Subject: Sealers for microplates, framework tender

We buy for a group of public health laboratories. Staff seal microplates by hand with self-adhesive film and a hand applicator. Edges lift, samples evaporate and wrists suffer. We want a benchtop sealer that applies the film without heat. We expect to order 200 a year.

It must take 96-well PCR plates, with tubes up to 6.2 mm across and 20 mm deep on the 9 mm grid, as well as 384-well and flat-bottomed plates up to 14.35 mm high. All have the ANSI/SLAS footprint of 127.76 x 85.48 mm. A filled plate weighs 0.1 kg. Our films need the force that staff put on the applicator: 60 N for thin films, 150 N for the stiffest, and one setting between. A plate should take no more than 30 s. Count on 100 plates a day, 250 days a year, for five years.

Benches are crowded. The machine may be 200 mm wide, 420 mm deep with its power lead plugged in, and 340 mm high, because it stands under a shelf. One person moves it, so 10 kg is the limit. There is a wall socket but no compressed air, and 60 W must be enough. It has to meet IEC 61010-1.

Nothing that moves at the loading place may press on a trapped finger with more than 75 N. Plates get spilled, about 20 ml at a time, and that must not reach the control electronics. Surfaces are wiped daily with 70 % alcohol. Gloved staff push controls hard, so allow for 40 N.

The tender ceiling is 2,600 euros a unit, delivered. Bids above it are not opened.

## Design

**A strip of pressure, and a plate that moves**

The force is what a person puts on a hand applicator, which touches the film along a narrow strip. A flat platen with the same 150 N would spread it over 127.76 x 85.48 mm, or 0.014 MPa. If a soft roller touches over about 5 mm, it gives 150 / (5 x 85.5) = 0.35 MPa. A platen would need nearly 4 kN to match that, which is no job for a 10 kg frame. So I roll.

Either the roller travels or the plate does. A travelling roller takes its lift motor and guides along, flexes their leads on every cycle and carries its nip out over the loading place. I move the plate. It is loaded in front of the tower, drawn in under a roller 180 mm behind the front face, rolled both ways and brought out. The plate's centre starts at 68.5 mm, so its trailing edge passes the roller after 111.5 + 63.9 = 175.4 mm. The stroke is 178 mm.

The roller is 30 mm in diameter and 90 mm long, 2.3 mm wider than the plate on each side. Its cover is silicone on a stainless core, because both stand alcohol. Two exchangeable aluminium adapters carry the plates. One has 96 stepped wells in which the tubes hang free, so the plate's deck takes the force. The other has a flat pocket for 384-well and flat-bottomed plates. Plate tops lie 112 to 117 mm above the bench, under an opening 121 mm high.

**Keeping the carriage's nose up**

Two size 9 miniature rails lie on an 8 mm aluminium deck, with one block on each, under the rear of the carriage. With the roller at the plate's front edge, 150 N acts 111.4 mm ahead of the blocks. That is 16.7 N m, or 8.4 N m on each block, and they are rated at 7.4. Longer rails with four blocks would solve it, but they would run through the whole loading place, where plates are spilled. These reach only 40 mm into it. Instead, the nose runs on two polyurethane wheels on the deck.

The wheels must carry from the first newton, so their blocks have upright slots and are screwed fast while pressed down with 40 N. If all of that stays in the tyre, a guide block bears 40 x 0.0905 = 3.6 N m. The roller at the plate's rear edge adds at most 1.2 N m by its force. On the way out its drag of up to 30 N, 79 mm above the screw, adds as much again. That makes 6 N m of the 7.4.

The drive hangs under the deck: a stepper with an 8 mm screw of 8 mm lead, bought as one unit. At about 0.2 N m and a nut friction of 0.2 it pushes with 90 N. I allow 15 to 30 N for rolling the silicone under 150 N, and a few newtons for wheels and wipers. A toothed belt would be quicker, but needs pulleys, a tensioner and a reduction, and the carriage's travel takes only 8 s a plate without it. One deck locates rails, motor bracket and front bearing. The nut floats 0.25 mm and is tightened with the carriage at the motor's end, so the screw centres it.

**Three forces without a load cell**

A load cell in every machine would give the force directly, but the price ceiling speaks against it. I use two springs of 7.5 N/mm each, preloaded by 2.5 mm, between a driven crosshead and the yoke that carries the roller. With some 6 N of hanging weight the roller touches with about 45 N and gains 15 N per millimetre. That makes about 60, 105 and 150 N at 1, 4 and 7 mm past contact. A flag on the yoke trips a slotted switch on the crosshead at 1 mm, so steps are counted from the plate itself, whatever its height. A load cell is needed only once, to set each machine.

The yoke's stop comes at 8 mm and 165 N. The lift's stepper, on a screw of 2 mm lead, gives about 190 N. This screw locks itself, since its lead angle of 5 degrees is below the friction angle of 11, so there is no brake. Crosshead and yoke ride on two 10 mm rods. The yoke's ball bushes surround the rods at the height of the roller's axis, so rolling drag goes almost straight into the rods. Each bush sees 84 N at most, against 372 N.

The lift's reaction goes through the top plate into two uprights. Bending across the top plate's motor bore is 190 x 136 / 4 = 6.5 N m on a section 58 x 8 mm, about 10 MPa.

**What 200 a year allows**

Most frame and head pieces are milled from 6061 plate and bar. Castings would need tools and still be machined at every seat. The base is 5 mm laser-cut steel, thick enough to be tapped. Liner, stays, flags and rear panel are bent sheet.

The housing is three moulded ABS shells, 3 mm thick, with 0.5 degrees of draft and white paint. Printed shells need no tools, but I estimate a moulded one at one to two thirds of the cost with its tool included, still to be confirmed. The split into surround, tower and rear cover lets each leave its mould, with slides from below for the tower's and cover's skirts.

**Spills, wires and assembly**

A 24 V adapter outside keeps mains voltage out of the machine. The control board stands upright behind a sheet liner, above the deck. What falls through the deck's window leaves by slots in the base plate. Of the switch leads, only the contact switch's rides on a moving part. It is clipped to the crosshead and hangs in a bow. No two of the board's six plugs are alike.

The deck is built up on the bench with drive, head, uprights, top plate and liner, then screwed to six posts on the base plate. Carriage and wheels follow. Tower and surround slide on from the front, the cover from behind, and twelve screws from below hold them. Two sheet stays tie the tower's top to the frame behind the screen.

**Against the brief**

- Plates: met for PCR plates, whose tubes, up to 6.2 mm across and 20 mm deep, hang in wells 6.5 mm wide that narrow to 4.4 mm and end 21.3 mm down, and for others whose block of wells is within 73 x 109 mm. Plates with low ribs between wells and skirt don't fit the flat adapter. For the rest the need is missed: they want a third adapter that carries them by the skirt, whose seat has to be worked out and tested under 150 N.
- Force, 60 to 150 N in three settings: met by calculation. Each machine is set with a load cell.
- Time, 30 s a plate: not shown yet. Carriage travel takes 8 s and the lift 7 s. With starts and the contact check I expect about 20 s, and with some 5 s for opening and closing the hood about 25 s. That leaves 5 s for changing the plate, if its film is laid on while the one before is rolled. This has to be timed with staff; if it takes longer, carriage and lift must run faster.
- Duty: to be tested. 125,000 cycles are 45 km of travel. The roller's 89 N is little for a guide block, but the lasting moment from the wheels' preload wears it too, and nuts, tyres and roller cover also wear.
- Size: met without the hood, at 178 of 200 mm wide, 370 of 420 mm deep with the plug and 291 of 340 mm high. With the hood it is still to be checked, also when that stands open under the shelf.
- Mass: met without the hood, at 8.4 of 10 kg. The hood may weigh 1.6 kg at most.
- Supply: met. The machine draws 19 W at most from a 60 W adapter.
- IEC 61010-1: to be tested, but only with the hood in place, since the standard also covers crushing by moving parts.
- Finger, 75 N: met by calculation, but only with the roller up. The board then holds the carriage motor to 0.34 A, which gives 66 N even without friction. Missed while rolling: the motor has 1.15 A, and I estimate up to 167 N in a freshly greased stall as the wheels enter the opening. Stall detection stops it, but only after the push. A hood over the loading place must cut the supply of both motors whenever it is open, at the cost of a switch and a few seconds a plate. Its shape, hinge and switch have to be worked out.
- Spill: to be tested for the board, which is shielded. Missed for the carriage's two switches, which can get wet, as can the screw under the open window. Both switches must become sealed ones, and their room on the deck has to be worked out.
- Alcohol: the paint is to be tested.
- 40 N on the controls: to be tested. In the middle of the screen the stays, of 2 mm sheet, share it at about 65 MPa. At the screen's edge one stay takes 85 % of it, about 107 MPa. In 1.5 mm sheet that would be 107 x (2 / 1.5)² = 190 MPa, which soft sheet may not stand without help from the shell.
- Price, 2,600 euros delivered: not costed. Parts, tools, assembly and delivery have to be priced before a bid, with the hood and the third adapter. Steppers without encoders, springs in place of a load cell, bought screw drives and moulded shells serve it.

Two more weak spots stay open. The roller is wiped through the opening, and changing it means taking off housing and top plate. An easier way to take it out of its cheeks has to be worked out, unless the duty test shows that it lasts the five years. Stop is a key on the screen, with only the rear rocker switch behind it. The hood will give a second stop in front, and keep the roller still while it is wiped.

The model that follows has neither hood nor third adapter yet, and still the old switches. All three changes hold up its release, the hood first of all.

design.py (build123d, millimetres) builds the pieces and their assembly, and ends with product, the parts list, where each made piece names the folder of its shop programs. Its other words: bodies: what moves as one, the first standing still; joins: how the copies of a body hold; joints: a tree, each at 0 in the pose drawn; holds_by: the pair that keeps a setting, or hand, or load; stops: copies that meet at the end of a range; couples: gears, screws, belts and cables; followers: pushed along until they touch; springs: their two ends; cables: drawn only; order: each copy with the way it comes from, and how far; show: about six seconds of the product at work; beside: lies by the product; carries: the load of its use; yearly: how many are made in a year; spec: the ratings, loads, sizes and flows of such a product; drives: what moves each axis; tools: tool points with their payload; unit: two parts of one bought reducer or screw; tolerances: datums, sizes and fits that matter, by piece. Part 1 of 3:

FILE: design.py
"""Benchtop roller sealer for microplates: a carriage draws the plate under a sprung silicone roller."""

import functools
import math

from build123d import *


# ---- Housing. x runs across, y from the front face to the back, z up from the bench.
WIDTH, DEPTH, HEIGHT = 178, 362, 291
SIDES = (-1, 1)
WALL = 3
DRAFT = 0.5  # the shells narrow by this away from the rear seam and the skirt
TAPER = math.tan(math.radians(DRAFT))
SKIRT_Z, DECK_Z = 9, 68
EDGE_R, REAR_R, CREASE_R, RIM_R = 10, 5, 3, 0.8
WAIST_Y, WAIST_Z = 136, 150  # the upright front of the tower, and where its hollow begins
BROW_Y, CHIN_Z, BROW_Z = 116, 202, 234
SLOPE = 45
FRONT_SEAM_Y, REAR_SEAM_Y, REAR_SEAM_LEAN, SEAM_GAP = 147.5, 207, 5.3, 0.4
RISE, SEAM_RUN = math.tan(math.radians(SLOPE)), math.tan(math.radians(REAR_SEAM_LEAN))
RIDGE_Y = REAR_SEAM_Y + (HEIGHT - SKIRT_Z) * SEAM_RUN  # where the seam crosses the roof
CROWN_Y = (HEIGHT - TAPER * RIDGE_Y - BROW_Z + RISE * BROW_Y) / (RISE - TAPER)
CROWN_Z = BROW_Z + RISE * (CROWN_Y - BROW_Y)
LAP, LAP_PLAY = 6, 0.7  # the half-lap joint between tower and rear cover
OPENING = [(62.5, DECK_Z), (61.5, 93), (52.5, 93), (51, 121)]  # half width and height of each corner
OPENING_R = 1.5
FIELD_W, FIELD_H, FIELD_R, FIELD_SINK, FIELD_BEVEL = 157, 72, 5, 0.8, 48
WINDOW_W, WINDOW_H, WINDOW_LIP, LCD_GAP = 98, 60, 1.4, 0.2
BOSS_D, BOSS_H, BOSS_RIB, RIB_LEAN = 8, 8, 1.6, 2.5
PAD_W, PAD_RAMP, PAD_PILOT, PAD_HOLE = 5.2, 5.6, 1.7, 5.5
SHELL_SCREW_X = 81.5
SURROUND_SCREWS = [(s * x, y) for x, y in ((40, 20), (71.5, 80)) for s in SIDES]
TOWER_SCREWS = [(s * SHELL_SCREW_X, y) for y in (158, 197) for s in SIDES]
COVER_SCREWS = [(s * SHELL_SCREW_X, y) for y in (226, 310) for s in SIDES]
SHELL_SCREWS = SURROUND_SCREWS + TOWER_SCREWS + COVER_SCREWS
VENT_L, VENT_W, VENT_PITCH, VENT_ROWS, VENT_Z = 50, 3, 8, 6, 235

# ---- Screws, pins and their holes
PITCH = {3: 0.5, 4: 0.7, 5: 0.8, 6: 1}
CLEARANCE = {3: 3.4, 4: 4.5, 5: 5.5}
COUNTERBORE = {3: 6, 4: 7.5}
CAP_HEAD = {3: (5.5, 2.5), 4: (7, 3), 5: (8.5, 4)}  # ISO 4762: head diameter, key
BUTTON_HEAD = {3: (5.7, 1.65, 2), 4: (7.6, 2.2, 2.5)}  # ISO 7380: head diameter, height, key
DRILL_POINT, TAP_ROOM = 118, 3  # point angle; pitches drilled past a blind thread
LEAD_IN, EDGE_BREAK = 0.4, 0.3
DOWEL_D, DOWEL_L, DOWEL_OUT, DOWEL_PRESS, DOWEL_SLIP, DOWEL_DRILL, DOWEL_DEEP = 3, 10, 5, 2.98, 3.03, 2.8, 6
INSERT_D, INSERT_L = 4, 6

# ---- Bought units
MOTOR_SIDE, MOTOR_L, MOTOR_FRONT, MOTOR_REAR, MOTOR_CORNER = 42.3, 40, 8, 9, 4.5
MOTOR_HOLES = [(x, y) for x in (-15.5, 15.5) for y in (-15.5, 15.5)]  # NEMA 17: four M3 on a 31 square
MOTOR_THREAD, MOTOR_PILOT, MOTOR_PILOT_H, MOTOR_BORE, MOTOR_GRIP = 4.5, 22, 2, 22.1, 4
MOTOR_SOCKET, MOTOR_SOCKET_Z, MOTOR_PLUG_L = (16, 6, 5), -34.6, 10
SCREW_D, CARRIAGE_SCREW_L, CARRIAGE_LEAD, LIFT_SCREW_L, LIFT_LEAD = 8, 300, 8, 50, 2
NUT_FLANGE_D, NUT_FLANGE_T, NUT_D, NUT_BARREL, NUT_STUB, NUT_BORE, NUT_LEAD_IN = 22, 3.5, 10.2, 10, 1.5, 10.8, 0.2  # the nut floats 0.25 each way until its screws are tightened
NUT_HOLES = [(8, 0), (0, 8), (-8, 0), (0, -8)]
RAIL_L, RAIL_W, RAIL_H, RAIL_WAIST, RAIL_PITCH, RAIL_COUNT, RAIL_SINK = 220, 9, 6.5, 7.4, 20, 11, 3.5
BLOCK_W, BLOCK_H, BLOCK_GAP, BLOCK_L, BLOCK_CAPS_L, BLOCK_SEALS_L, BLOCK_THREAD = 20, 10, 2, 18.9, 26.3, 28.9, 3
BLOCK_HOLES = [(x, y) for x in (-7.5, 7.5) for y in (-5, 5)]  # size 9 miniature guide
BLOCK_GROOVE, BLOCK_GROOVE_Z, WIPER_SCREW, WIPER_SCREW_X = (0.3, 1), 5.5, (2.4, 0.5), 7.2
BEARING_BORE, BEARING_D, BEARING_W, BEARING_RING, BEARING_RELIEF = 8, 22, 7, 12.5, 18  # 608
BEARING_SEAT, CHEEK_SEAT = BEARING_D - 0.015, BEARING_D + 0.01  # N7 where the outer ring is pressed, H7 where it slides
BUSH_D, BUSH_L, BUSH_SPAN, BUSH_GROOVE, BUSH_ROOT, CIRCLIP_T = 19, 29, 22, 1.3, 18, 1.2  # LM10UU
BUSH_SEAT, BUSH_FLOAT = BUSH_D + 0.01, 0.4  # H7; the crosshead's left seat is so much longer, and its bush follows the rod
SHOULDER_D, SHOULDER_L, SHOULDER_M, SHOULDER_THREAD, SHOULDER_NECK = 8, 30, 6, 11, 2.6  # ISO 7379
WAVE_BORE, WAVE_D, WAVE_T, WAVE_H = 17.8, 21.6, 0.3, 1.2  # 2.06 high when free
COLLAR_D, COLLAR_H, CUSHION_T, SET_SCREW_L = 20, 10, 3, 5
FOOT = (20, 17, 10, 4.3, 9, 2.8)  # diameters, height, hole, recess, seat
BUFFER = (12, 10, 6, 3.3, 6.8, 2.2)
SENSOR_L, SENSOR_W, SENSOR_H, SENSOR_EAR, SENSOR_FORK, SENSOR_SLOT, SENSOR_PITCH = 25.4, 6.4, 12, 2.5, 13, 3, 19
WHEEL_D, WHEEL_W, WHEEL_RACE_D, WHEEL_HUB_D, WHEEL_GAP, WHEEL_STUD = 23, 7.5, 16, 8, 2, 8
WHEEL_RACE_W, WHEEL_SEAL_D, WHEEL_SEAL_T, WHEEL_SEAL_SINK = 6, 14, 0.4, 0.2
LCD_W, LCD_H, LCD_T, VIEW_W, VIEW_H, VIEW_X = 105.5, 67.2, 5.7, 90, 53, 2
SCREEN_BOARD, SCREEN_HOLES = (124, 72, 1.6), [(x, y) for x in (-58, 58) for y in (-29, 29)]
SCREEN_SOCKET_X = 42
STANDOFF_L, STANDOFF_AF = 10, 5.5
# The clips: two for the wires under the deck, one for the four leads on the upright, one on the crosshead, one beside the loading switch
CLIP_BORES, CLIP_W, CLIP_T, CLIP_TAIL, CLIP_HOLE = (4, 4, 8, 3, 4), 10, 1.2, 8, 4.4
CLIP_REACH, CLIP_GRIP = [d / 2 + CLIP_TAIL for d in CLIP_BORES], 2 * CLIP_T + 0.2
TIE_W, TIE_T, TIE_BUNDLE = 2.5, 1, (3.5, 12.5)
JACK_NECK, JACK_L, JACK_FLANGE_D, JACK_FLANGE_T, JACK_MOUTH, JACK_DEEP, JACK_PIN, JACK_NUT_AF, JACK_NUT_H = 12, 14, 13.8, 2, 6.3, 10, 2.45, 14, 4.3
JACK_TAG, JACK_TAG_Y = (2.2, 0.4, 4.5), (0, -4, 4)  # centre pin, sleeve, switch
JST = {"PH": (2, 3.9, 4.5, 6, 8), "XH": (2.5, 4.9, 5.75, 7, 10), "VH": (3.96, 3.9, 8.5, 10.9, 16.5)}  # pitch, length past the end pins, width, height, height with the plug
PLUG_GRIP = 0.06

# ---- Base plate and deck
BASE_T, BASE_W, BASE_TAIL_W, BASE_TAIL_Y, BASE_INSET = 5, 170, 168, 315, WALL + 0.5
BASE_Z = FOOT[2] + BASE_T
BOSS_Z = BASE_Z + BOSS_H
BASE_SIDE = [(BASE_W / 2, BASE_INSET, 7), (BASE_W / 2, BASE_TAIL_Y, 0), (BASE_TAIL_W / 2, DEPTH - BASE_INSET, 3)]
BASE_OUTLINE = BASE_SIDE + [(-x, y, r) for x, y, r in BASE_SIDE[::-1]]
FEET = [(x, y) for x in (-60, 60) for y in (50, 332)]
BASE_VENT_L, BASE_VENT_W, BASE_VENT_PITCH = 32, 6, 14  # under the deck's window, on both sides of the front buffer: air comes in and spills drain out
BASE_VENTS = [(0, first + BASE_VENT_PITCH * k) for first, count in ((46, 2), (90, 11)) for k in range(count)]
DECK_W, DECK_FRONT, DECK_REAR, DECK_T, DECK_R, DECK_GAP, DECK_SINK = 154, 14, 346, 8, 5, 0.4, 4.4
DECK_OUTLINE = [(-DECK_W / 2, DECK_FRONT, DECK_R), (DECK_W / 2, DECK_FRONT, DECK_R), (DECK_W / 2, DECK_REAR, DECK_R), (-DECK_W / 2, DECK_REAR, DECK_R)]
SLOT_W, SLOT_FRONT, SLOT_REAR = 48, 31, 296
DECK_WINDOW = [(-SLOT_W / 2, SLOT_FRONT, DECK_R), (SLOT_W / 2, SLOT_FRONT, DECK_R), (SLOT_W / 2, SLOT_REAR, DECK_R), (-SLOT_W / 2, SLOT_REAR, DECK_R)]
POSTS = [(s * x, y) for x, y in ((62, 21), (72, 94), (62, 312)) for s in SIDES]
POST_D, POST_L, POST_THREAD = 10, DECK_Z - DECK_T - BASE_Z, 10
DECK_CLIPS = [(44, 150), (44, 292)]
DECK_THREAD = 4.5  # blind, from below

# ---- Carriage
TRAVEL, OVERRUN = 178, 0.5
CARRIAGE_Y, CARRIAGE_W, CARRIAGE_L, CARRIAGE_T, CARRIAGE_CORNER = 68.5, 82, 120, 10, 1.5
RAIL_X, RAIL_FRONT, BLOCK_Y, BLOCK_SINK = 31, 96, 116, 4.5
RAIL_SEAT, RAIL_SEAT_PLAY, RAIL_SEAT_R = 1, 0.5, 1.5  # each rail is pushed against the outer wall of its seat
RAIL_Y, RAIL_Z = RAIL_FRONT + RAIL_L / 2, DECK_Z - RAIL_SEAT
CARRIAGE_Z = RAIL_Z + BLOCK_H + CARRIAGE_T
RAIL_HOLES = [(s * RAIL_X, RAIL_Y + RAIL_PITCH * (k - (RAIL_COUNT - 1) / 2)) for s in SIDES for k in range(RAIL_COUNT)]
CARRIAGE_BLOCK_HOLES = [(s * RAIL_X + x, BLOCK_Y - CARRIAGE_Y + y) for s in SIDES for x, y in BLOCK_HOLES]
LUG_Y, LUG_T, LUG_W, LUG_TOE, LUG_DROP, LUG_SINK = 97, 30, 40, 26, 20, 4.4  # its head stands clear between the guide blocks
LUG_HOLES = [(x, y) for x in (-14, 8) for y in (-10, 10)]  # off centre, so that the lug goes on one way only
CARRIAGE_LUG_HOLES = [(x, LUG_Y - CARRIAGE_Y + y) for x, y in LUG_HOLES]
PIN_L, ADAPTER_PINS = 16, [(0, -36), (0, 36)]
WHEEL_SQUEEZE, WHEEL_SLOT = 0.05, 0.8  # the slots give 0.6 each way
WHEEL_Y, WHEEL_Z = 25.5, DECK_Z + WHEEL_D / 2 - WHEEL_SQUEEZE
WHEEL_BLOCK_L, WHEEL_BLOCK_T, WHEEL_BLOCK_DROP, WHEEL_BLOCK_SINK, WHEEL_BLOCK_CORNER = 34, 10, 5.5, 3.5, 1
WHEEL_BLOCK_H = CARRIAGE_Z - WHEEL_Z + WHEEL_BLOCK_DROP
WHEEL_BLOCK_HOLES = [(s * 13, CARRIAGE_Z - CARRIAGE_T / 2 - WHEEL_Z) for s in SIDES]
WHEEL_X = CARRIAGE_W / 2 + WHEEL_BLOCK_T
FLAG_L, FLAG_W, FLAG_T, FLAG_R, FLAG_BLADE, FLAG_HOLES = 34, 8, 1, 3, 12.5, (-30, -23)
FLAG_X, FLAG_Y, FLAG_SINK = 59.5, 102, 3
FLAG_PLAY, SENSOR_PLAY, SEAT_DEEP, SEAT_R = 0.2, 0.1, 1, 3  # every flag, and the contact switch, lies in a milled seat that keeps it from turning
FLAG_OVERLAP = 2  # how far a flag stands past its switch's beam at the end of travel
CARRIAGE_SENSOR = (FLAG_X - FLAG_T / 2, FLAG_Y + TRAVEL + FLAG_W / 2 - FLAG_OVERLAP)
LUG_FLAG_X, LUG_FLAG_RISE = 38.5, 14  # a flag on the lug meets a switch under the deck at the loading position
LOADING_SENSOR = (LUG_FLAG_X - FLAG_T / 2, LUG_Y - LUG_T / 2 + SEAT_DEEP - FLAG_BLADE + FLAG_OVERLAP)
SWITCH_CLIP = (67, LOADING_SENSOR[1])  # its screw; the clip holds the switch's wires 16 outboard of the flag's path

# ---- Adapter for 96-well PCR plates: the wells lie on the 9 mm grid of ANSI/SLAS 4
ADAPTER_W, ADAPTER_L, ADAPTER_T, ADAPTER_CORNER, GRIP_L, GRIP_DEPTH = 80, 120, 23, 5.5, 62, 2.5
ADAPTER_Z = CARRIAGE_Z + ADAPTER_T
WELL_PITCH, WELL_COLUMNS, WELL_ROWS = 9, 8, 12
# A 0.2 ml tube is 6.2 across at most, 4.4 at 15 under its plate's deck, and ends at 20: it hangs free, and the deck bears on the adapter's face.
WELL_D, WELL_DEEP, WELL_TIP_D, WELL_TIP_DEEP = 6.5, 15.5, 4.4, 20
WELL_MOUTH, RIB_W, RIB_DEEP = 7, 2, 1.5
WELLS = [(WELL_PITCH * (i - (WELL_COLUMNS - 1) / 2), WELL_PITCH * (j - (WELL_ROWS - 1) / 2)) for i in range(WELL_COLUMNS) for j in range(WELL_ROWS)]
PIN_HOLE, PIN_SLOT, PIN_DEEP = 3.1, 1, 7  # a hole and a slot underneath

# ---- Tray adapter for 384-well and flat-bottomed plates of ANSI/SLAS 1 and 2: their wells stand on its floor, and its rim goes up inside their skirt.
# It takes a sharp-cornered block of wells up to 73 x 109, with no ribs to the skirt below the rim's top; 384 square wells to ANSI/SLAS 4 make 72.4 x 108.4.
TRAY_W, TRAY_L, TRAY_T, TRAY_CORNER = 78, 118, 21.5, 3
TRAY_POCKET_W, TRAY_POCKET_L, TRAY_POCKET_R, TRAY_DEEP = 74, 111, 2, 6  # the plates' tops then lie at 112 to 117, as on the other adapter
TRAY_AT = (15, 415)  # it waits on the bench behind the machine

# ---- Carriage drive: it hangs from the deck, which also carries the rails
SCREW_Z, MOTOR_Y, BRACKET_T, BEARING_BLOCK_Y, BEARING_BLOCK_T = 38, 312, 8, 25, 10
SCREW_DROP, FOOT_THREAD, FOOT_PIN_HOLE, EAR_T = DECK_Z - DECK_T - SCREW_Z, 9.5, 3.1, 8.5
BRACKET_SIDE = [(32, -21, 3), (46, -4, 3), (46, SCREW_DROP, 0)]
BEARING_BLOCK_SIDE = [(15, -15, 8), (15, SCREW_DROP - EAR_T, 6.5), (29.5, SCREW_DROP - EAR_T, 1), (29.5, SCREW_DROP, 0)]
BRACKET_OUTLINE, BEARING_BLOCK_OUTLINE = (side + [(-x, y, r) for x, y, r in side[::-1]] for side in (BRACKET_SIDE, BEARING_BLOCK_SIDE))
BRACKET_SCREW_X, BRACKET_DOWEL_X, BEARING_SCREW_X = 41, 22, 24.5
LUG_RISE = RAIL_Z + BLOCK_H - SCREW_Z
LUG_OUTLINE = [(-LUG_TOE / 2, -LUG_DROP, 2), (LUG_TOE / 2, -LUG_DROP, 2), (LUG_W / 2, 10, 5), (LUG_W / 2, LUG_RISE, 0), (-LUG_W / 2, LUG_RISE, 0), (-LUG_W / 2, 10, 5)]
BRACKET_SCREWS, BRACKET_DOWELS = ([(s * x, MOTOR_Y - BRACKET_T / 2) for s in SIDES] for x in (BRACKET_SCREW_X, BRACKET_DOWEL_X))
BEARING_SCREWS = [(s * BEARING_SCREW_X, BEARING_BLOCK_Y - BEARING_BLOCK_T / 2) for s in SIDES]
BUFFER_R = 5.7  # at the height of the lug's toe
BUFFERS = [(0, LUG_Y - LUG_T / 2 - OVERRUN - BUFFER_R), (0, LUG_Y + LUG_T / 2 + TRAVEL + OVERRUN + BUFFER_R)]

# ---- Roller head and lift
ROLLER_Y, ROLLER_Z, ROLLER_D, ROLLER_L = 180, 128, 30, 90
LIFT_DOWN, LIFT_UP, YOKE_STROKE = 9, 13, 8
CORE_D, CORE_SHOULDER_D, JOURNAL_D = 20, 11, BEARING_BORE + 0.005  # journals k5
ROD_X, ROD_D, ROD_SEAT, ROD_THREAD, ROD_HOLE = 68, 10, 4, 14, 10.02
HEAD_L, HEAD_W, HEAD_R, BUSH_SEAT_L = 162, 30, 8, BUSH_SPAN - 2 * BUSH_GROOVE
# Each cheek rides on a lift rod by a ball bush level with the roller's axis, so the rolling drag tilts nothing.
CHEEK_X, CHEEK_T, CHEEK_H, CHEEK_RISE, CHEEK_SCREW_Y = 46.5, 10, 34, 20, 10
CHEEK_FACE, CHEEK_END, CHEEK_STEP, CHEEK_SEAT_DEEP = CHEEK_X - ROD_X, HEAD_L / 2 - ROD_X, (CHEEK_H - BUSH_SEAT_L) / 2, BEARING_W + WAVE_H
CHEEK_OUTLINE = [(CHEEK_FACE, -HEAD_W / 2, 0), (CHEEK_END, -HEAD_W / 2, HEAD_R), (CHEEK_END, HEAD_W / 2, HEAD_R), (CHEEK_FACE, HEAD_W / 2, 0)]
CHEEK_Z = ROLLER_Z + CHEEK_RISE
YOKE_L, YOKE_T, YOKE_SINK, YOKE_HOLE = 2 * (CHEEK_X + CHEEK_T), 12, 6.5, 12
YOKE_Z = CHEEK_Z + YOKE_T
CHEEK_SCREWS = [(s * (CHEEK_X + CHEEK_T / 2), t * CHEEK_SCREW_Y) for s in SIDES for t in SIDES]
SPRINGS = [(-32, 0), (32, 0)]
# With its own weight the roller presses with about 45 N at contact, with 60, 105 and 150 N at 1, 4 and 7 past it, and with 165 N at the yoke's stop.
SPRING_D, SPRING_WIRE, SPRING_COILS, SPRING_FREE, SPRING_FITTED = 13.5, 1.5, 4, 24, 21.5  # 7.5 N/mm each
CROSSHEAD_PAD_L, SPRING_POCKET, HANGER_HOLE = 100, 14.5, 9  # the shoulder screws only hang the yoke, and run clear in their holes
CROSSHEAD_Z, CROSSHEAD_T, SPRING_DEEP = YOKE_Z + SHOULDER_L, SHOULDER_L - YOKE_STROKE, SPRING_FITTED - YOKE_STROKE
SEAT_TOPS = (CROSSHEAD_Z, CHEEK_Z - CHEEK_STEP)  # of the upper and the lower pair of ball bushes
BUSH_FEET = [z - (BUSH_SEAT_L + BUSH_L) / 2 for z in SEAT_TOPS]
COLLAR_Z = BUSH_FEET[1] - LIFT_DOWN - CUSHION_T - COLLAR_H - 0.2
UPRIGHT_Y, UPRIGHT_W, UPRIGHT_T, UPRIGHT_H, UPRIGHT_SCREW_Y, UPRIGHT_THREAD = 217, 40, 10, 143, 13, 10
UPRIGHT_SCREWS = [(s * ROD_X, UPRIGHT_Y + t * UPRIGHT_SCREW_Y) for s in SIDES for t in SIDES]
LINER_SCREW_HEIGHTS, CLIP_HEIGHT, CLIP_THREAD = (14, 44), 105, 7
TOP_T, TOP_FRONT, TOP_REAR = 8, -23, 57
TOP_Z = DECK_Z + UPRIGHT_H + TOP_T
ROD_SINK = 1  # the rods end below the top plate's face, where the stays' feet lie over them
ROD_L = TOP_Z - DECK_Z + ROD_SEAT - ROD_SINK
TOP_OUTLINE = [(-DECK_W / 2, TOP_FRONT + 12, 4), (-45, TOP_FRONT, 4), (45, TOP_FRONT, 4), (DECK_W / 2, TOP_FRONT + 12, 4), (DECK_W / 2, TOP_REAR, 3), (-DECK_W / 2, TOP_REAR, 3)]
LIFT_FLAG_X, LIFT_FLAG_DROP = 44.5, 4
LIFT_SENSOR = (LIFT_FLAG_X - FLAG_T / 2, ROLLER_Y + HEAD_W / 2 + 8.5)
# A flag on the yoke cuts the beam of a switch on the crosshead just past contact: each pressure level is counted from there, whatever the plate's height.
CONTACT_DROP, CONTACT_TRIP, CONTACT_FLAG_L, CONTACT_FINGER, CONTACT_HOLES = 17, 1, 26, 7, (-22, -8)
LEAD_CLIP_X, LEAD_CLIP_DROP = -19, 3  # a clip on the crosshead grips that switch's lead before it bows away to the upright
CONTACT_RISE = SHOULDER_L - CONTACT_DROP - CONTACT_TRIP + YOKE_T / 2

# ---- Sheet pieces
SHEET_T, BEND_R = 1.5, 1.5
LINER_W, LINER_FRONT, LINER_REAR, LINER_H, LINER_GAP = 2 * ROD_X + UPRIGHT_T, 209, 320, 58, 1
LINER_Z = DECK_Z + LINER_GAP
TIE_Y, TIE_Z, TIE_HOLE, TIE_PITCH, LINER_NOTCH = 270, 113, 4, 15, (6, 5.5)
STAY_Y, STAY_Z, STAY_W, STAY_T, STAY_FOOT, STAY_HOLE_Y, STAY_END, STAY_R, STAY_SLOT = 176, 270, 16, 2, 21, 15, 6, 3, 5.4
STAY_RISE = STAY_Z - TOP_Z
PANEL_X, PANEL_Y, PANEL_W, PANEL_H, PANEL_T, PANEL_FOOT, PANEL_WINDOW = -52, DEPTH - BASE_INSET, 48, 40, 2, 16, (42, 28)
PANEL_HOLES, PANEL_RISE, JACK_X, SWITCH_X, JACK_HOLE, JACK_FLATS, SWITCH_CUT = [(-20, -11), (0, -11)], 23, -10, 10, 12.2, 11.2, (13, 19.2)
JACK_AT, SWITCH_AT = (PANEL_X + JACK_X, PANEL_Y, BASE_Z + PANEL_RISE), (PANEL_X + SWITCH_X, PANEL_Y, BASE_Z + PANEL_RISE)

# ---- Control board: it stands behind the liner, above the deck and away from its window
BOARD_Z, BOARD_W, BOARD_L, BOARD_T, BOARD_R, BOARD_HOLE = 100, 50, 150, 1.6, 2, 3.2
BOARD_HOLES = [(s * 21, y) for s, middle in zip(SIDES, (25, -22)) for y in (-66, middle, 66)]  # the middle pair stiffens it under the plugs, and lets it go in one way only
HEADERS = {"power": ("VH", 2), "carriage motor": ("XH", 4), "lift motor": ("XH", 5), "screen": ("PH", 4), "carriage switches": ("XH", 6), "lift switches": ("PH", 7)}  # no two alike
SOCKETS = dict(zip(HEADERS, [(0, -68), (-6, 44), (13.5, 44), (13.5, 52), (-8.5, 60), (10, 60)]))

UP, DOWN, FRONT, REAR, LEFT, RIGHT = (0, 0, 1), (0, 0, -1), (0, -1, 0), (0, 1, 0), (-1, 0, 0), (1, 0, 0)
ON, UNDER = (Align.CENTER, Align.CENTER, Align.MIN), (Align.CENTER, Align.CENTER, Align.MAX)
SCREEN_FACE = Plane((0, (BROW_Y + CROWN_Y) / 2, (BROW_Z + CROWN_Z) / 2), RIGHT, (0, -math.sin(math.radians(SLOPE)), math.cos(math.radians(SLOPE))))
LCD_FACE = SCREEN_FACE.offset(-FIELD_SINK - WINDOW_LIP - LCD_GAP)


# ---- Features that many pieces share


def facing(origin, way, x_way=None):
    """A place whose z points the given way."""
    return Plane(origin=origin, x_dir=x_way, z_dir=way).location


def rectangle(w, h, r=0, y=0):
    return [(-w / 2, y - h / 2, r), (w / 2, y - h / 2, r), (w / 2, y + h / 2, r), (-w / 2, y + h / 2, r)]


def cut_corners(w, h, c, grip=()):
    """A rectangle with its corners cut off; grip lists further corners along its right side, and the left is the same."""
    right = [(w / 2 - c, -h / 2, 0), (w / 2, c - h / 2, 0), *grip, (w / 2, h / 2 - c, 0), (w / 2 - c, h / 2, 0)]
    return right + [(-x, -y, r) for x, y, r in right]


CARRIAGE_OUTLINE = cut_corners(CARRIAGE_W, CARRIAGE_L, CARRIAGE_CORNER)
ADAPTER_OUTLINE = cut_corners(ADAPTER_W, ADAPTER_L, ADAPTER_CORNER, [(ADAPTER_W / 2, -GRIP_L / 2, 1.5), (ADAPTER_W / 2 - GRIP_DEPTH, GRIP_DEPTH - GRIP_L / 2, 4.5), (ADAPTER_W / 2 - GRIP_DEPTH, GRIP_L / 2 - GRIP_DEPTH, 4.5), (ADAPTER_W / 2, GRIP_L / 2, 1.5)])
TRAY_OUTLINE, TRAY_POCKET = cut_corners(TRAY_W, TRAY_L, TRAY_CORNER), rectangle(TRAY_POCKET_W, TRAY_POCKET_L, TRAY_POCKET_R)
RAIL_SEATS = [[(s * (RAIL_X - RAIL_SEAT_PLAY / 2) + x, y, r) for x, y, r in rectangle(RAIL_W + RAIL_SEAT_PLAY, RAIL_L + 2 * RAIL_SEAT_R, RAIL_SEAT_R, RAIL_Y)] for s in SIDES]
WHEEL_BLOCK_OUTLINE = [(x, y + WHEEL_BLOCK_H / 2 - WHEEL_BLOCK_DROP, r) for x, y, r in cut_corners(WHEEL_BLOCK_L, WHEEL_BLOCK_H, WHEEL_BLOCK_CORNER)]
UPRIGHT_OUTLINE = rectangle(UPRIGHT_W, UPRIGHT_H, y=UPRIGHT_H / 2)
YOKE_OUTLINE = rectangle(YOKE_L, HEAD_W, 2)
CROSSHEAD_OUTLINE = rectangle(HEAD_L, HEAD_W, HEAD_R)


def outline(corners, plane=Plane.XY):
    """A sketch through corners (x, y, radius)."""
    with BuildSketch(plane) as sketch:
        Polygon(*[c[:2] for c in corners], align=None)
        for x, y, r in corners:
            if r:
                fillet(sketch.vertices().sort_by_distance((x, y, 0))[0], r)
    return sketch.sketch


def blank(corners, thickness):
    """A milled plate under z = 0, with the edges of both faces broken."""
    with BuildPart() as plate:
        extrude(outline(corners), thickness, dir=DOWN)
        chamfer(plate.faces().filter_by(Axis.Z).edges(), EDGE_BREAK)
    return plate.part


def point(d):
    """The height of a drill's point."""
    return d / 2 / math.tan(math.radians(DRILL_POINT / 2))


def tap_drill(m):
    return round(m - PITCH[m], 2)


def bored(*steps):
    """A round hole under each current location, through the steps (diameter, depth) of its section."""
    section = Face(Wire.make_polygon([(0, 0, 0), *[(d / 2, 0, -z) for d, z in steps], *([(0, 0, -steps[-1][1])] if steps[-1][0] else [])]))
    add(Solid.revolve(section, 360, Axis.Z), mode=Mode.SUBTRACT)


def tapped(m, depth):
    """A blind thread, with its tap drill run on past it."""
    d, deep = tap_drill(m), depth + TAP_ROOM * PITCH[m]
    bored((m, 0), (m, depth), (d, depth), (d, deep), (0, deep + point(d)))


def dowel_hole():
    """A blind reamed hole in which a dowel slides."""
    deep = DOWEL_DEEP + 1
    bored((DOWEL_SLIP + 2 * EDGE_BREAK, 0), (DOWEL_SLIP, EDGE_BREAK), (DOWEL_SLIP, DOWEL_DEEP), (DOWEL_DRILL, DOWEL_DEEP), (DOWEL_DRILL, deep), (0, deep + point(DOWEL_DRILL)))


def seat(d, depth, lead_in=LEAD_IN):
    """A bore with a lead-in."""
    bored((d + 2 * lead_in, 0), (d, lead_in), (d, depth))


def counterbored(m, sink):
    CounterBoreHole(CLEARANCE[m] / 2, COUNTERBORE[m] / 2, sink)


def flag_seat(blade, long, middle, above=0):
    """The corners of the seat of a flag that ends in its blade at the given place; it may be opened upward."""
    return [(blade + (SEAT_R - long) / 2 + u, v, r) for u, v, r in rectangle(long + SEAT_R + 2 * FLAG_T, FLAG_W + FLAG_PLAY + above, SEAT_R, middle + above / 2)]


def angle_section(long, high, t, plane):
    """The section of a bent angle: its outer corner at the origin, its legs along +x and +y."""
    return outline([(0, 0, BEND_R + t), (long, 0, 0), (long, t, 0), (t, t, BEND_R), (t, high, 0), (0, high, 0)], plane)


# ---- Housing


def rear_seam(z):
    return REAR_SEAM_Y + (z - SKIRT_Z) * SEAM_RUN


def roof(y, way):
    return HEIGHT - way * TAPER * (y - RIDGE_Y)


def between_flanks(profile, way, inset):
    """The side view drawn out to both flanks, which close in toward the front (way -1) or the back (way 1)."""
    with BuildPart() as body:
        extrude(profile, WIDTH, both=True)
        for s in SIDES:
            split(bisect_by=Plane((s * (WIDTH / 2 - inset), REAR_SEAM_Y, SKIRT_Z), z_dir=(s, way * TAPER, -way * TAPER * SEAM_RUN)), keep=Keep.BOTTOM)
        flanks = [face for face in body.faces() if abs(face.normal_at().X) > 0.9]
        fillet([e for face in flanks for e in face.edges() if e.center().Z > 0 and 0 < e.center().Y < DEPTH - inset - 1], EDGE_R - inset)
    return body.part


@functools.cache
def tower_body(inset):
    """The tower as a solid, inset from its skin; it runs on past the seam and below the skirt."""
    with BuildSketch(Plane.YZ) as profile:
        with BuildLine():
            Polyline((WAIST_Y, WAIST_Z), (WAIST_Y, -EDGE_R), (DEPTH, -EDGE_R), (DEPTH, roof(DEPTH, -1)), (CROWN_Y, CROWN_Z), (BROW_Y, BROW_Z), (BROW_Y, CHIN_Z))
            TangentArc((WAIST_Y, WAIST_Z), (BROW_Y, CHIN_Z), tangent=(0, 1))
        make_face()
        if inset:
            offset(amount=-inset, kind=Kind.INTERSECTION)
    with BuildPart() as body:
        add(between_flanks(profile.sketch, -1, inset))
        if not inset:
            for y, z in ((CROWN_Y, CROWN_Z), (BROW_Y, BROW_Z), (BROW_Y, CHIN_Z)):
                fillet(body.edges().filter_by(Axis.X).sort_by_distance((0, y, z))[0], CREASE_R)
    return body.part


@functools.cache
def cover_body(inset):
    """The rear cover as a solid, likewise."""
    profile = outline([(-1, -EDGE_R, 0), (DEPTH - inset, -EDGE_R, 0), (DEPTH - inset, roof(DEPTH - inset, 1) - inset, 0), (-1, roof(-1, 1) - inset, 0)], Plane.YZ)
    with BuildPart() as body:
        add(between_flanks(profile, 1, inset))
        fillet([e for e in body.faces().sort_by(Axis.Y)[-1].edges() if e.center().Z > 0], REAR_R - inset)
    return body.part


def across(*corners):
    """A prism through the whole width, from its corners (y, z)."""
    return extrude(outline([(y, z, 0) for y, z in corners], Plane.YZ), WIDTH, both=True, mode=Mode.PRIVATE)


def rear_lap(inset, length, low):
    """The wall's inner layer along the leaning seam."""
    return cover_body(inset) & across((rear_seam(low) - 1, low), (rear_seam(low) + length, low), (rear_seam(DEPTH) + length, DEPTH), (rear_seam(DEPTH) - 1, DEPTH))


def skirt_room(room):
    """The room round the bosses, which opens downward."""
    level = section(room, Plane.XY.offset(BOSS_Z + WALL), mode=Mode.PRIVATE)
    return extrude(level, BOSS_Z + WALL, dir=DOWN, taper=-2 * DRAFT, mode=Mode.PRIVATE)


def boss(place, reach, high, rib_high):
    """An insert's boss that stands on the base plate, and the rib along its own x that ties it to the wall."""
    with BuildPart() as tied:
        with BuildSketch(), Locations((reach / 2, 0)):
            Rectangle(reach, BOSS_RIB)
        extrude(amount=rib_high, taper=-DRAFT)
        Cone(BOSS_D / 2 - 2 * TAPER * high, BOSS_D / 2, high, align=ON)
        Cylinder(INSERT_D / 2, high, align=ON, mode=Mode.SUBTRACT)
    return place * tied.part


def boss_level(way):
    """The plane of the bosses' tops, which falls toward the seam."""
    return Plane((0, REAR_SEAM_Y, BOSS_Z), RIGHT, (0, -2 * way * TAPER, 1))


def side_bosses(screws, way):
    tall = BOSS_H + WALL
    bosses = [boss(facing((x, y, BASE_Z), UP, (x, 0, 0)), WIDTH / 2 - WALL - SHELL_SCREW_X + 0.5, tall, tall) for x, y in screws]
    return [one.split(boss_level(way), Keep.BOTTOM) for one in bosses]


def surround_body(inset):
    """The base as a solid, inset from its skin; it runs on past the seam."""
    plan = [(inset - WIDTH / 2, inset, EDGE_R - inset), (WIDTH / 2 - inset, inset, EDGE_R - inset), (WIDTH / 2 - inset, DEPTH, 0), (inset - WIDTH / 2, DEPTH, 0)]
    return extrude(outline(plan, Plane.XY.offset(SKIRT_Z)), DECK_Z - SKIRT_Z - inset, dir=UP, taper=DRAFT, mode=Mode.PRIVATE)


def deck_well():
    """The opening round the deck, carried down to the bosses."""
    plan = [(x + math.copysign(DECK_GAP, x), y - DECK_GAP, r + DECK_GAP) for x, y, r in DECK_OUTLINE]
    with BuildPart() as well:
        extrude(outline(plan, Plane.XY.offset(DECK_Z)), DECK_T, dir=DOWN, taper=DRAFT)
        extrude(well.faces().sort_by(Axis.Z)[0], DECK_Z - DECK_T - BOSS_Z, taper=RIB_LEAN)
    return well.part


def front_seam(z):
    return FRONT_SEAM_Y - TAPER * (z - SKIRT_Z)


def make_base_surround():
    gap, tall = SEAM_GAP / 2, DECK_Z - WALL - BASE_Z + 1
    with BuildPart() as shell:
        add(surround_body(0))
        fillet(shell.edges().group_by(Axis.Z)[-1], RIM_R)
        add(across((-1, 0), (front_seam(0) - gap, 0), (front_seam(HEIGHT) - gap, HEIGHT), (-1, HEIGHT)), mode=Mode.INTERSECT)
        add(surround_body(WALL), mode=Mode.SUBTRACT)
        add([boss(facing((x, y, BASE_Z), UP, FRONT), y - WALL + 0.5, BOSS_H, tall) for x, y in SURROUND_SCREWS[:2]])
        add([boss(facing((x, y, BASE_Z), UP, (x, 0, 0)), WIDTH / 2 - WALL - abs(x) + 0.5, BOSS_H, tall) for x, y in SURROUND_SCREWS[2:]])
        add(deck_well(), mode=Mode.SUBTRACT)
    return shell.part


def tower_moulding():
    gap, foot = SEAM_GAP / 2, DECK_Z + SEAM_GAP
    with BuildPart() as shell:
        add(tower_body(0))
        add(across((0, foot + TAPER * FRONT_SEAM_Y), (front_seam(foot) + gap, foot), (FRONT_SEAM_Y + gap, SKIRT_Z), (REAR_SEAM_Y - gap, SKIRT_Z), (rear_seam(DEPTH) - gap, DEPTH), (0, DEPTH)), mode=Mode.INTERSECT)
        add(rear_lap((WALL + LAP_PLAY) / 2, LAP, BOSS_Z + 2 * WALL))  # tongue under the rear cover
        add([tower_body(WALL), skirt_room(tower_body(WALL))], mode=Mode.SUBTRACT)
        half = [(x, z, OPENING_R) for x, z in OPENING[1:]]
        opening = [(OPENING[0][0], DECK_Z, 0), *half, *[(-x, z, r) for x, z, r in half[::-1]], (-OPENING[0][0], DECK_Z, 0)]
        extrude(outline(opening, Plane.XZ), FRONT_SEAM_Y, dir=REAR, mode=Mode.SUBTRACT)
        fillet([shell.edges().sort_by_distance((s * OPENING[0][0], WAIST_Y + WALL / 2, foot))[0] for s in SIDES], OPENING_R)  # the opening's feet
        with BuildSketch(SCREEN_FACE):  # the sunk field round the screen
            RectangleRounded(FIELD_W, FIELD_H, FIELD_R)
        extrude(amount=-FIELD_SINK, taper=FIELD_BEVEL, mode=Mode.SUBTRACT)
        with BuildSketch(SCREEN_FACE):
            Rectangle(WINDOW_W, WINDOW_H)
        extrude(amount=-WALL - 1, mode=Mode.SUBTRACT)
        with BuildSketch(SCREEN_FACE.offset(-FIELD_SINK - WINDOW_LIP)):  # the pocket that locates the panel
            Rectangle(LCD_W + 0.4, LCD_H + 0.4)
        extrude(amount=FIELD_SINK + WINDOW_LIP - WALL - 0.1, taper=-FIELD_BEVEL, mode=Mode.SUBTRACT)
        for x, y in SCREEN_HOLES:  # screen pads, each with a ramp that lets the core draw out
            with BuildSketch(LCD_FACE.offset(-LCD_T)), Locations((x, y)):
                RectangleRounded(PAD_W, PAD_W + 1, 1.5)
            with BuildSketch(SCREEN_FACE.offset(0.2 - WALL)), Locations((x, y - PAD_RAMP / 2)):
                RectangleRounded(PAD_W + 0.3, PAD_W + 1 + PAD_RAMP, 1.5)
            loft()
        reach = STAY_Y - BROW_Y - (STAY_Z - BROW_Z) / RISE
        with BuildPart(mode=Mode.PRIVATE) as posts:  # bosses for the stays
            with Locations(*[facing((s * ROD_X, STAY_Y, STAY_Z), FRONT) for s in SIDES]):
                Cone(BOSS_D / 2, BOSS_D / 2 + 2 * TAPER * reach, reach, align=ON)
                Cylinder(INSERT_D / 2, INSERT_L + 0.5, align=ON, mode=Mode.SUBTRACT)
                Cone(INSERT_D / 2 - 0.1, INSERT_D / 2 - 0.4, reach - 2 * WALL, align=ON, mode=Mode.SUBTRACT)
            split(bisect_by=SCREEN_FACE.offset(0.5 - WALL), keep=Keep.BOTTOM)
        add([posts.part, *side_bosses(TOWER_SCREWS, -1)])
    return shell.part


def make_tower_shell():
    with BuildPart() as shell:
        add(tower_moulding())
        with Locations(*[LCD_FACE.location * facing((x, y, -LCD_T), DOWN) for x, y in SCREEN_HOLES]):  # pilot holes for the screen's screws
            bored((PAD_PILOT, 0), (PAD_PILOT, PAD_HOLE), (0, PAD_HOLE + point(PAD_PILOT)))
    return shell.part


def make_rear_cover():
    gap = SEAM_GAP / 2
    with BuildPart() as shell:
        add(cover_body(0))
        add(across((REAR_SEAM_Y + gap, SKIRT_Z), (2 * DEPTH, SKIRT_Z), (2 * DEPTH, DEPTH), (rear_seam(DEPTH) + gap, DEPTH)), mode=Mode.INTERSECT)
        add(rear_lap((WALL - LAP_PLAY) / 2, LAP + 2 * LAP_PLAY, 0), mode=Mode.SUBTRACT)
        add([cover_body(WALL), skirt_room(cover_body(WALL))], mode=Mode.SUBTRACT)
        with BuildSketch(Plane.XZ.offset(-DEPTH)):  # the window of the rear panel, and vents
            with Locations((PANEL_X, BASE_Z + PANEL_RISE)):
                RectangleRounded(*PANEL_WINDOW, 3)
            with Locations((0, VENT_Z)), GridLocations(VENT_L + 10, VENT_PITCH, 2, VENT_ROWS):
                SlotOverall(VENT_L, VENT_W)
        extrude(amount=WALL + 1, mode=Mode.SUBTRACT)
        add(side_bosses(COVER_SCREWS, 1))
    return shell.part


# ---- Frame

STANDOFFS = [(y, BOARD_Z + x) for x, y in BOARD_HOLES]  # across, and above the bench
SENSOR_LEAD = (5.5, -SENSOR_W / 2, 3.5)  # where the lead leaves a switch
LINER_NOTCH_X = CARRIAGE_SENSOR[0] - SENSOR_LEAD[0]
PANEL_SCREWS = [(PANEL_X + x, PANEL_Y + y) for x, y in PANEL_HOLES]
CARRIAGE_SENSOR_SCREWS, LOADING_SENSOR_SCREWS = ([(x + s * SENSOR_PITCH / 2, y) for s in SIDES] for x, y in (CARRIAGE_SENSOR, LOADING_SENSOR))
DECK_BLIND_HOLES = [*BEARING_SCREWS, *LOADING_SENSOR_SCREWS, SWITCH_CLIP]
LIFT_SENSOR_SCREWS = [(LIFT_SENSOR[0] + s * SENSOR_PITCH / 2, LIFT_SENSOR[1] - ROLLER_Y) for s in SIDES]
STAY_SCREWS = [(s * ROD_X, STAY_Y - ROLLER_Y + STAY_HOLE_Y) for s in SIDES]
RODS = [(-ROD_X, 0), (ROD_X, 0)]
ROD_SEATS, UPRIGHT_DOWELS = [(x, ROLLER_Y) for x, _ in RODS], [(x, UPRIGHT_Y) for x, _ in RODS]
TOP_SCREWS = [(x, y - ROLLER_Y) for x, y in UPRIGHT_SCREWS]


def make_base_plate():
    with BuildPart() as plate:
        extrude(outline(BASE_OUTLINE), BASE_T, dir=DOWN)
        with BuildSketch(), Locations(*BASE_VENTS):
            SlotOverall(BASE_VENT_L, BASE_VENT_W)
        extrude(amount=-BASE_T, mode=Mode.SUBTRACT)
        for d, places in ((CLEARANCE[4], POSTS), (CLEARANCE[3], SHELL_SCREWS), (4, FEET), (3, BUFFERS + PANEL_SCREWS)):
            with Locations(*places):
                Hole(d / 2)
    return plate.part


def make_deck():
    with BuildPart() as deck:
        extrude(outline(DECK_OUTLINE), DECK_T, dir=DOWN)
        extrude(outline(DECK_WINDOW), DECK_T, dir=DOWN, mode=Mode.SUBTRACT)
        chamfer(deck.faces().filter_by(Axis.Z).edges(), EDGE_BREAK)
        for corners in RAIL_SEATS:
            extrude(outline(corners), RAIL_SEAT, dir=DOWN, mode=Mode.SUBTRACT)
        with Locations(*POSTS, *BRACKET_SCREWS):
            counterbored(4, DECK_SINK)
        for d, places in ((3, RAIL_HOLES + CARRIAGE_SENSOR_SCREWS), (4, DECK_CLIPS), (CLEARANCE[5], UPRIGHT_SCREWS + ROD_SEATS), (DOWEL_PRESS, UPRIGHT_DOWELS + BRACKET_DOWELS)):
            with Locations(*places):
                Hole(d / 2)
        with Locations(*ROD_SEATS):
            seat(ROD_HOLE, ROD_SEAT)
        with Locations(*[facing((x, y, -DECK_T), DOWN) for x, y in DECK_BLIND_HOLES]):
            tapped(3, DECK_THREAD)
    return deck.part

def make_deck_post():
    with BuildPart() as post:
        Cylinder(POST_D / 2, POST_L, align=ON)
        chamfer(post.edges().filter_by(GeomType.CIRCLE), LEAD_IN)
        with Locations(facing((0, 0, POST_L), UP), facing((0, 0, 0), DOWN)):
            tapped(4, POST_THREAD)
    return post.part


def make_upright():
    with BuildPart() as upright:
        add(blank(UPRIGHT_OUTLINE, UPRIGHT_T))
        with Locations(*[(0, y) for y in LINER_SCREW_HEIGHTS]):
            Hole(4 / 2)
        with Locations(facing((UPRIGHT_W / 2, CLIP_HEIGHT, -UPRIGHT_T / 2), RIGHT)):  # the cable clip's screw is driven from behind
            tapped(4, CLIP_THREAD)
        with Locations(*[facing((s * UPRIGHT_SCREW_Y, y, -UPRIGHT_T / 2), way) for s in SIDES for y, way in ((0, FRONT), (UPRIGHT_H, REAR))]):
            tapped(5, UPRIGHT_THREAD)
        with Locations(facing((0, 0, -UPRIGHT_T / 2), FRONT)):
            dowel_hole()
    return upright.part


def motor_mount(thickness):
    """The pilot bore and screw holes for a NEMA 17 motor that stands on z = 0."""
    seat(MOTOR_BORE, thickness)
    with Locations(*[facing((x, y, -thickness), DOWN) for x, y in MOTOR_HOLES]):
        counterbored(3, thickness - MOTOR_GRIP)


def make_top_plate():
    with BuildPart() as plate:
        add(blank(TOP_OUTLINE, TOP_T))
        motor_mount(TOP_T)
        with Locations(*[facing((x, y, -TOP_T), DOWN) for x, y in RODS]):
            seat(ROD_HOLE, TOP_T)
        for d, places in ((CLEARANCE[5], TOP_SCREWS), (3, LIFT_SENSOR_SCREWS + STAY_SCREWS)):
            with Locations(*places):
                Hole(d / 2)
    return plate.part


def make_liner():
    w, t, back = LINER_W / 2, SHEET_T, LINER_REAR - LINER_FRONT
    plan = [(w, -back, 0), (w + t, -back, 0), (w + t, t, BEND_R + t), (-w - t, t, BEND_R + t), (-w - t, -back, 0), (-w, -back, 0), (-w, 0, BEND_R), (w, 0, BEND_R)]
    with BuildPart() as liner:
        extrude(outline(plan), LINER_H, dir=UP)
        with Locations(*[facing((0, UPRIGHT_Y - LINER_REAR, z - LINER_GAP), RIGHT) for z in LINER_SCREW_HEIGHTS]):
            Cylinder(CLEARANCE[4] / 2, WIDTH, mode=Mode.SUBTRACT)
        with Locations(*[facing((0, TIE_Y - LINER_REAR, TIE_Z + s * TIE_PITCH / 2 - LINER_Z), RIGHT) for s in SIDES]):  # a tie holds the leads to this side
            Cylinder(TIE_HOLE / 2, WIDTH, align=ON, mode=Mode.SUBTRACT)
        with BuildSketch(Plane.XZ):  # the control board's screws, and a notch for the lead of the carriage's home switch
            with Locations(*[(x, z - LINER_Z) for x, z in STANDOFFS]):
                Circle(CLEARANCE[3] / 2)
            with Locations((LINER_NOTCH_X, 0)):
                RectangleRounded(LINER_NOTCH[0], 2 * LINER_NOTCH[1], BEND_R)
        extrude(amount=-SHEET_T, mode=Mode.SUBTRACT)
    return liner.part


def make_tower_stay():
    with BuildPart() as stay:
        extrude(angle_section(STAY_FOOT, STAY_RISE + STAY_END, STAY_T, Plane.YZ), STAY_W / 2, both=True)
        fillet(stay.edges().filter_by(Axis.Y).group_by(Axis.Z)[-1], STAY_R)
        with BuildSketch(Plane((0, STAY_HOLE_Y, 0)), Plane((0, 0, STAY_RISE), RIGHT, REAR)):  # slots set its reach and its height
            SlotOverall(STAY_SLOT, CLEARANCE[3], rotation=90)
        extrude(amount=STAY_T, mode=Mode.SUBTRACT)
    return stay.part


def make_rear_panel():
    with BuildPart() as panel:
        extrude(angle_section(PANEL_FOOT, PANEL_H, PANEL_T, Plane((0, 0, 0), FRONT, LEFT)), PANEL_W / 2, both=True)
        with Locations(*PANEL_HOLES):
            Hole(CLEARANCE[3] / 2)
        with BuildSketch(Plane.XZ):
            with Locations((JACK_X, PANEL_RISE)):  # two flats keep the socket from turning
                Circle(JACK_HOLE / 2)
                Rectangle(JACK_HOLE + 1, JACK_FLATS, mode=Mode.INTERSECT)
            with Locations((SWITCH_X, PANEL_RISE)):
                Rectangle(*SWITCH_CUT)
        extrude(amount=PANEL_T, mode=Mode.SUBTRACT)
    return panel.part


def make_control_board():
    with BuildPart() as board:
        extrude(outline(rectangle(BOARD_W, BOARD_L, BOARD_R)), BOARD_T, dir=UP)
        with Locations(*BOARD_HOLES):
            Hole(BOARD_HOLE / 2)
        with Locations(SOCKETS["power"]), GridLocations(JST["VH"][0], 0, 2, 1):  # the supply header's pins
            Hole(1.7 / 2)
    return board.part


# ---- Carriage and its drive


BRACKET_THREADS, BRACKET_PIN_HOLES = ([(s * x, SCREW_DROP, -BRACKET_T / 2) for s in SIDES] for x in (BRACKET_SCREW_X, BRACKET_DOWEL_X))
EAR_HOLES = [(s * BEARING_SCREW_X, SCREW_DROP, -BEARING_BLOCK_T / 2) for s in SIDES]


def make_motor_bracket():
    with BuildPart() as bracket:
        add(blank(BRACKET_OUTLINE, BRACKET_T))
        motor_mount(BRACKET_T)
        with Locations(*[facing(at, REAR) for at in BRACKET_THREADS]):
            tapped(4, FOOT_THREAD)
        with Locations(*[facing(at, REAR) for at in BRACKET_PIN_HOLES]):
            bored((FOOT_PIN_HOLE + 2 * EDGE_BREAK, 0), (FOOT_PIN_HOLE, EDGE_BREAK), (FOOT_PIN_HOLE, DOWEL_DEEP), (0, DOWEL_DEEP + point(FOOT_PIN_HOLE)))
    return bracket.part


def make_bearing_block():
    with BuildPart() as block:
        add(blank(BEARING_BLOCK_OUTLINE, BEARING_BLOCK_T))
        seat(BEARING_SEAT, BEARING_W)
        Hole(BEARING_RELIEF / 2)
        with Locations(*[facing(at, REAR) for at in EAR_HOLES]):
            Hole(CLEARANCE[3] / 2, EAR_T)
    return block.part


NUT_THREAD, FLAG_THREAD, SENSOR_THREAD, WHEEL_BLOCK_THREAD, LUG_THREAD, CHEEK_THREAD = 6, 6, 6.5, 7, 8, 7.5
LUG_TOP_HOLES = [(x, LUG_RISE, -y - LUG_T / 2) for x, y in LUG_HOLES]
LUG_FLAG_HOLES, LUG_FLAG_SEAT = [(LUG_FLAG_X + x, LUG_FLAG_RISE, -SEAT_DEEP) for x in FLAG_HOLES], flag_seat(LUG_FLAG_X, FLAG_L, LUG_FLAG_RISE)
CARRIAGE_SIDE_HOLES = [(WHEEL_Y - CARRIAGE_Y + y, WHEEL_Z + z - CARRIAGE_Z) for y, z in WHEEL_BLOCK_HOLES]
CARRIAGE_FLAG_HOLES = [(FLAG_X + x, FLAG_Y - CARRIAGE_Y) for x in FLAG_HOLES]
CARRIAGE_FLAG_SEAT = flag_seat(FLAG_X, FLAG_L, FLAG_Y - CARRIAGE_Y)
EDGE_NOTCHES = [(x, y) for x, y in CARRIAGE_BLOCK_HOLES if abs(x) > RAIL_X]
HEAD_BACK, SEAT_FLOOR = Plane.XZ.offset(-HEAD_W / 2), HEAD_W / 2 - SEAT_DEEP  # the rear face of crosshead and yoke, and the floor of the seats in it
CROSSHEAD_FLAG_HOLES, CROSSHEAD_FLAG_SEAT = [(LIFT_FLAG_X + x, SEAT_FLOOR, -LIFT_FLAG_DROP) for x in FLAG_HOLES], flag_seat(LIFT_FLAG_X, FLAG_L, -LIFT_FLAG_DROP, SEAT_R)
CROSSHEAD_SENSOR_HOLES = [(s * SENSOR_PITCH / 2, SEAT_FLOOR, -CONTACT_DROP) for s in SIDES]
CROSSHEAD_SENSOR_SEAT = rectangle(SENSOR_L + SENSOR_PLAY, SENSOR_W + SENSOR_PLAY, SEAT_R, -CONTACT_DROP)
CROSSHEAD_CLIP_HOLE = (LEAD_CLIP_X, HEAD_W / 2, -LEAD_CLIP_DROP - CLIP_REACH[3])
YOKE_FLAG_HOLES, YOKE_FLAG_SEAT = [(FLAG_T / 2 + x, SEAT_FLOOR, -YOKE_T / 2) for x in CONTACT_HOLES], flag_seat(FLAG_T / 2, CONTACT_FLAG_L, -YOKE_T / 2)
CHEEK_HOLES, CHEEK_AXIS = [(CHEEK_FACE + CHEEK_T / 2, s * CHEEK_SCREW_Y) for s in SIDES], (CHEEK_FACE, 0, -CHEEK_RISE)


def nut_mount(thickness):
    seat(NUT_BORE, thickness, NUT_LEAD_IN)
    with Locations(*NUT_HOLES):
        tapped(3, NUT_THREAD)


def make_drive_lug():
    with BuildPart() as lug:
        add(blank(LUG_OUTLINE, LUG_T))
        nut_mount(LUG_T)  # in its front face, where a key reaches the screws with the carriage at the motor's end
        extrude(outline(LUG_FLAG_SEAT), SEAT_DEEP, dir=DOWN, mode=Mode.SUBTRACT)
        with Locations(*[facing(at, REAR) for at in LUG_TOP_HOLES]):
            tapped(4, LUG_THREAD)
        with Locations(*LUG_FLAG_HOLES):
            tapped(3, FLAG_THREAD)
    return lug.part


def make_carriage_plate():
    with BuildPart() as plate:
        add(blank(CARRIAGE_OUTLINE, CARRIAGE_T))
        with Locations(*CARRIAGE_BLOCK_HOLES):
            counterbored(3, BLOCK_SINK)
        with Locations(*[(x + math.copysign(2, x), y) for x, y in EDGE_NOTCHES]):  # the outer counterbores open to the edge, and leave no feather there
            Box(4, COUNTERBORE[3], BLOCK_SINK, align=UNDER, mode=Mode.SUBTRACT)
        with Locations(*CARRIAGE_LUG_HOLES):
            counterbored(4, LUG_SINK)
        with Locations(*ADAPTER_PINS):
            seat(DOWEL_PRESS, CARRIAGE_T, EDGE_BREAK)
        extrude(outline(CARRIAGE_FLAG_SEAT), FLAG_SINK, dir=DOWN, mode=Mode.SUBTRACT)
        with Locations(*CARRIAGE_FLAG_HOLES):
            Hole(3 / 2)
        with Locations(*[facing((s * CARRIAGE_W / 2, y, z), (s, 0, 0)) for s in SIDES for y, z in CARRIAGE_SIDE_HOLES]):
            tapped(3, WHEEL_BLOCK_THREAD)
    return plate.part


def make_wheel_block():
    with BuildPart() as block:
        add(blank(WHEEL_BLOCK_OUTLINE, WHEEL_BLOCK_T))
        Hole(5 / 2)
        for wide, deep in ((COUNTERBORE[3], WHEEL_BLOCK_SINK), (CLEARANCE[3], WHEEL_BLOCK_T)):
            with BuildSketch(), Locations(*WHEEL_BLOCK_HOLES):
                SlotCenterToCenter(WHEEL_SLOT, wide, rotation=90)
            extrude(amount=-deep, mode=Mode.SUBTRACT)
    return block.part


def make_home_flag():
    with BuildPart() as flag:
        extrude(angle_section(FLAG_L, FLAG_BLADE, FLAG_T, Plane((0, 0, FLAG_T), LEFT, FRONT)), FLAG_W / 2, both=True)
        fillet(flag.edges().filter_by(Axis.Z).group_by(Axis.X)[0], FLAG_R)
        with Locations(*[(x, 0) for x in FLAG_HOLES]):
            Hole(CLEARANCE[3] / 2)
    return flag.part


def pin_seats(thickness):
    """The hole and the slot in an adapter's underside that take the carriage's pins."""
    with Locations(facing((*ADAPTER_PINS[0], -thickness), DOWN)):
        seat(PIN_HOLE, PIN_DEEP, EDGE_BREAK)
    with BuildSketch(Plane.XY.offset(-thickness), mode=Mode.PRIVATE) as slot, Locations(ADAPTER_PINS[1]):
        SlotCenterToCenter(PIN_SLOT, PIN_HOLE, rotation=90)
    extrude(slot.sketch, PIN_DEEP, mode=Mode.SUBTRACT)


def make_adapter():
    span_x, span_y = WELL_PITCH * (WELL_COLUMNS - 1), WELL_PITCH * (WELL_ROWS - 1)
    step, mouth = WELL_DEEP + point(WELL_D - WELL_TIP_D), (WELL_MOUTH - WELL_D) / 2
    with BuildPart() as adapter:
        add(blank(ADAPTER_OUTLINE, ADAPTER_T))
        with BuildSketch():  # grooves for the ribs between a plate's tubes
            with GridLocations(WELL_PITCH, 0, WELL_COLUMNS, 1):
                Rectangle(RIB_W, span_y)
            with GridLocations(0, WELL_PITCH, 1, WELL_ROWS):
                Rectangle(span_x, RIB_W)
        extrude(amount=-RIB_DEEP, mode=Mode.SUBTRACT)
        with Locations(*WELLS):
            bored((WELL_MOUTH, 0), (WELL_D, mouth), (WELL_D, WELL_DEEP), (WELL_TIP_D, step), (WELL_TIP_D, WELL_TIP_DEEP), (0, WELL_TIP_DEEP + point(WELL_TIP_D)))
        pin_seats(ADAPTER_T)
    return adapter.part


def make_tray_adapter():
    with BuildPart() as tray:
        extrude(outline(TRAY_OUTLINE), TRAY_T, dir=DOWN)
        extrude(outline(TRAY_POCKET), TRAY_DEEP, dir=DOWN, mode=Mode.SUBTRACT)
        levels = tray.edges().group_by(Axis.Z)
        chamfer(levels[0] + levels[-1], EDGE_BREAK)
        pin_seats(TRAY_T)
    return tray.part


# ---- Roller head


def make_crosshead():
    with BuildPart() as head:
        add(blank(CROSSHEAD_OUTLINE, CROSSHEAD_T))
        with Locations(*[(s * CROSSHEAD_PAD_L, 0, -BUSH_SEAT_L) for s in SIDES]):  # the ends fit between the bushes' circlips
            Box(CROSSHEAD_PAD_L, 2 * HEAD_W, CROSSHEAD_T, align=UNDER, mode=Mode.SUBTRACT)
        nut_mount(CROSSHEAD_T)
        with Locations(RODS[1]):
            seat(BUSH_SEAT, CROSSHEAD_T, EDGE_BREAK)
        for wide, deep, lean in ((BUSH_SEAT, CROSSHEAD_T, 0), (BUSH_SEAT + 2 * EDGE_BREAK, EDGE_BREAK, 45)):  # the floating seat and its lead-in
            with BuildSketch(), Locations(RODS[0]):
                SlotCenterToCenter(BUSH_FLOAT, wide)
            extrude(amount=-deep, taper=lean, mode=Mode.SUBTRACT)
        with Locations(*[facing((x, y, -CROSSHEAD_T), DOWN) for x, y in SPRINGS]):
            CounterBoreHole(HANGER_HOLE / 2, SPRING_POCKET / 2, SPRING_DEEP)
        for corners in (CROSSHEAD_FLAG_SEAT, CROSSHEAD_SENSOR_SEAT):
            extrude(outline(corners, HEAD_BACK), SEAT_DEEP, dir=FRONT, mode=Mode.SUBTRACT)
        with Locations(*[facing(at, REAR) for at in CROSSHEAD_FLAG_HOLES]):
            tapped(3, FLAG_THREAD)
        with Locations(*[facing(at, REAR) for at in CROSSHEAD_SENSOR_HOLES]):
            tapped(3, SENSOR_THREAD)
        with Locations(facing(CROSSHEAD_CLIP_HOLE, REAR)):
            tapped(4, CLIP_THREAD)
    return head.part
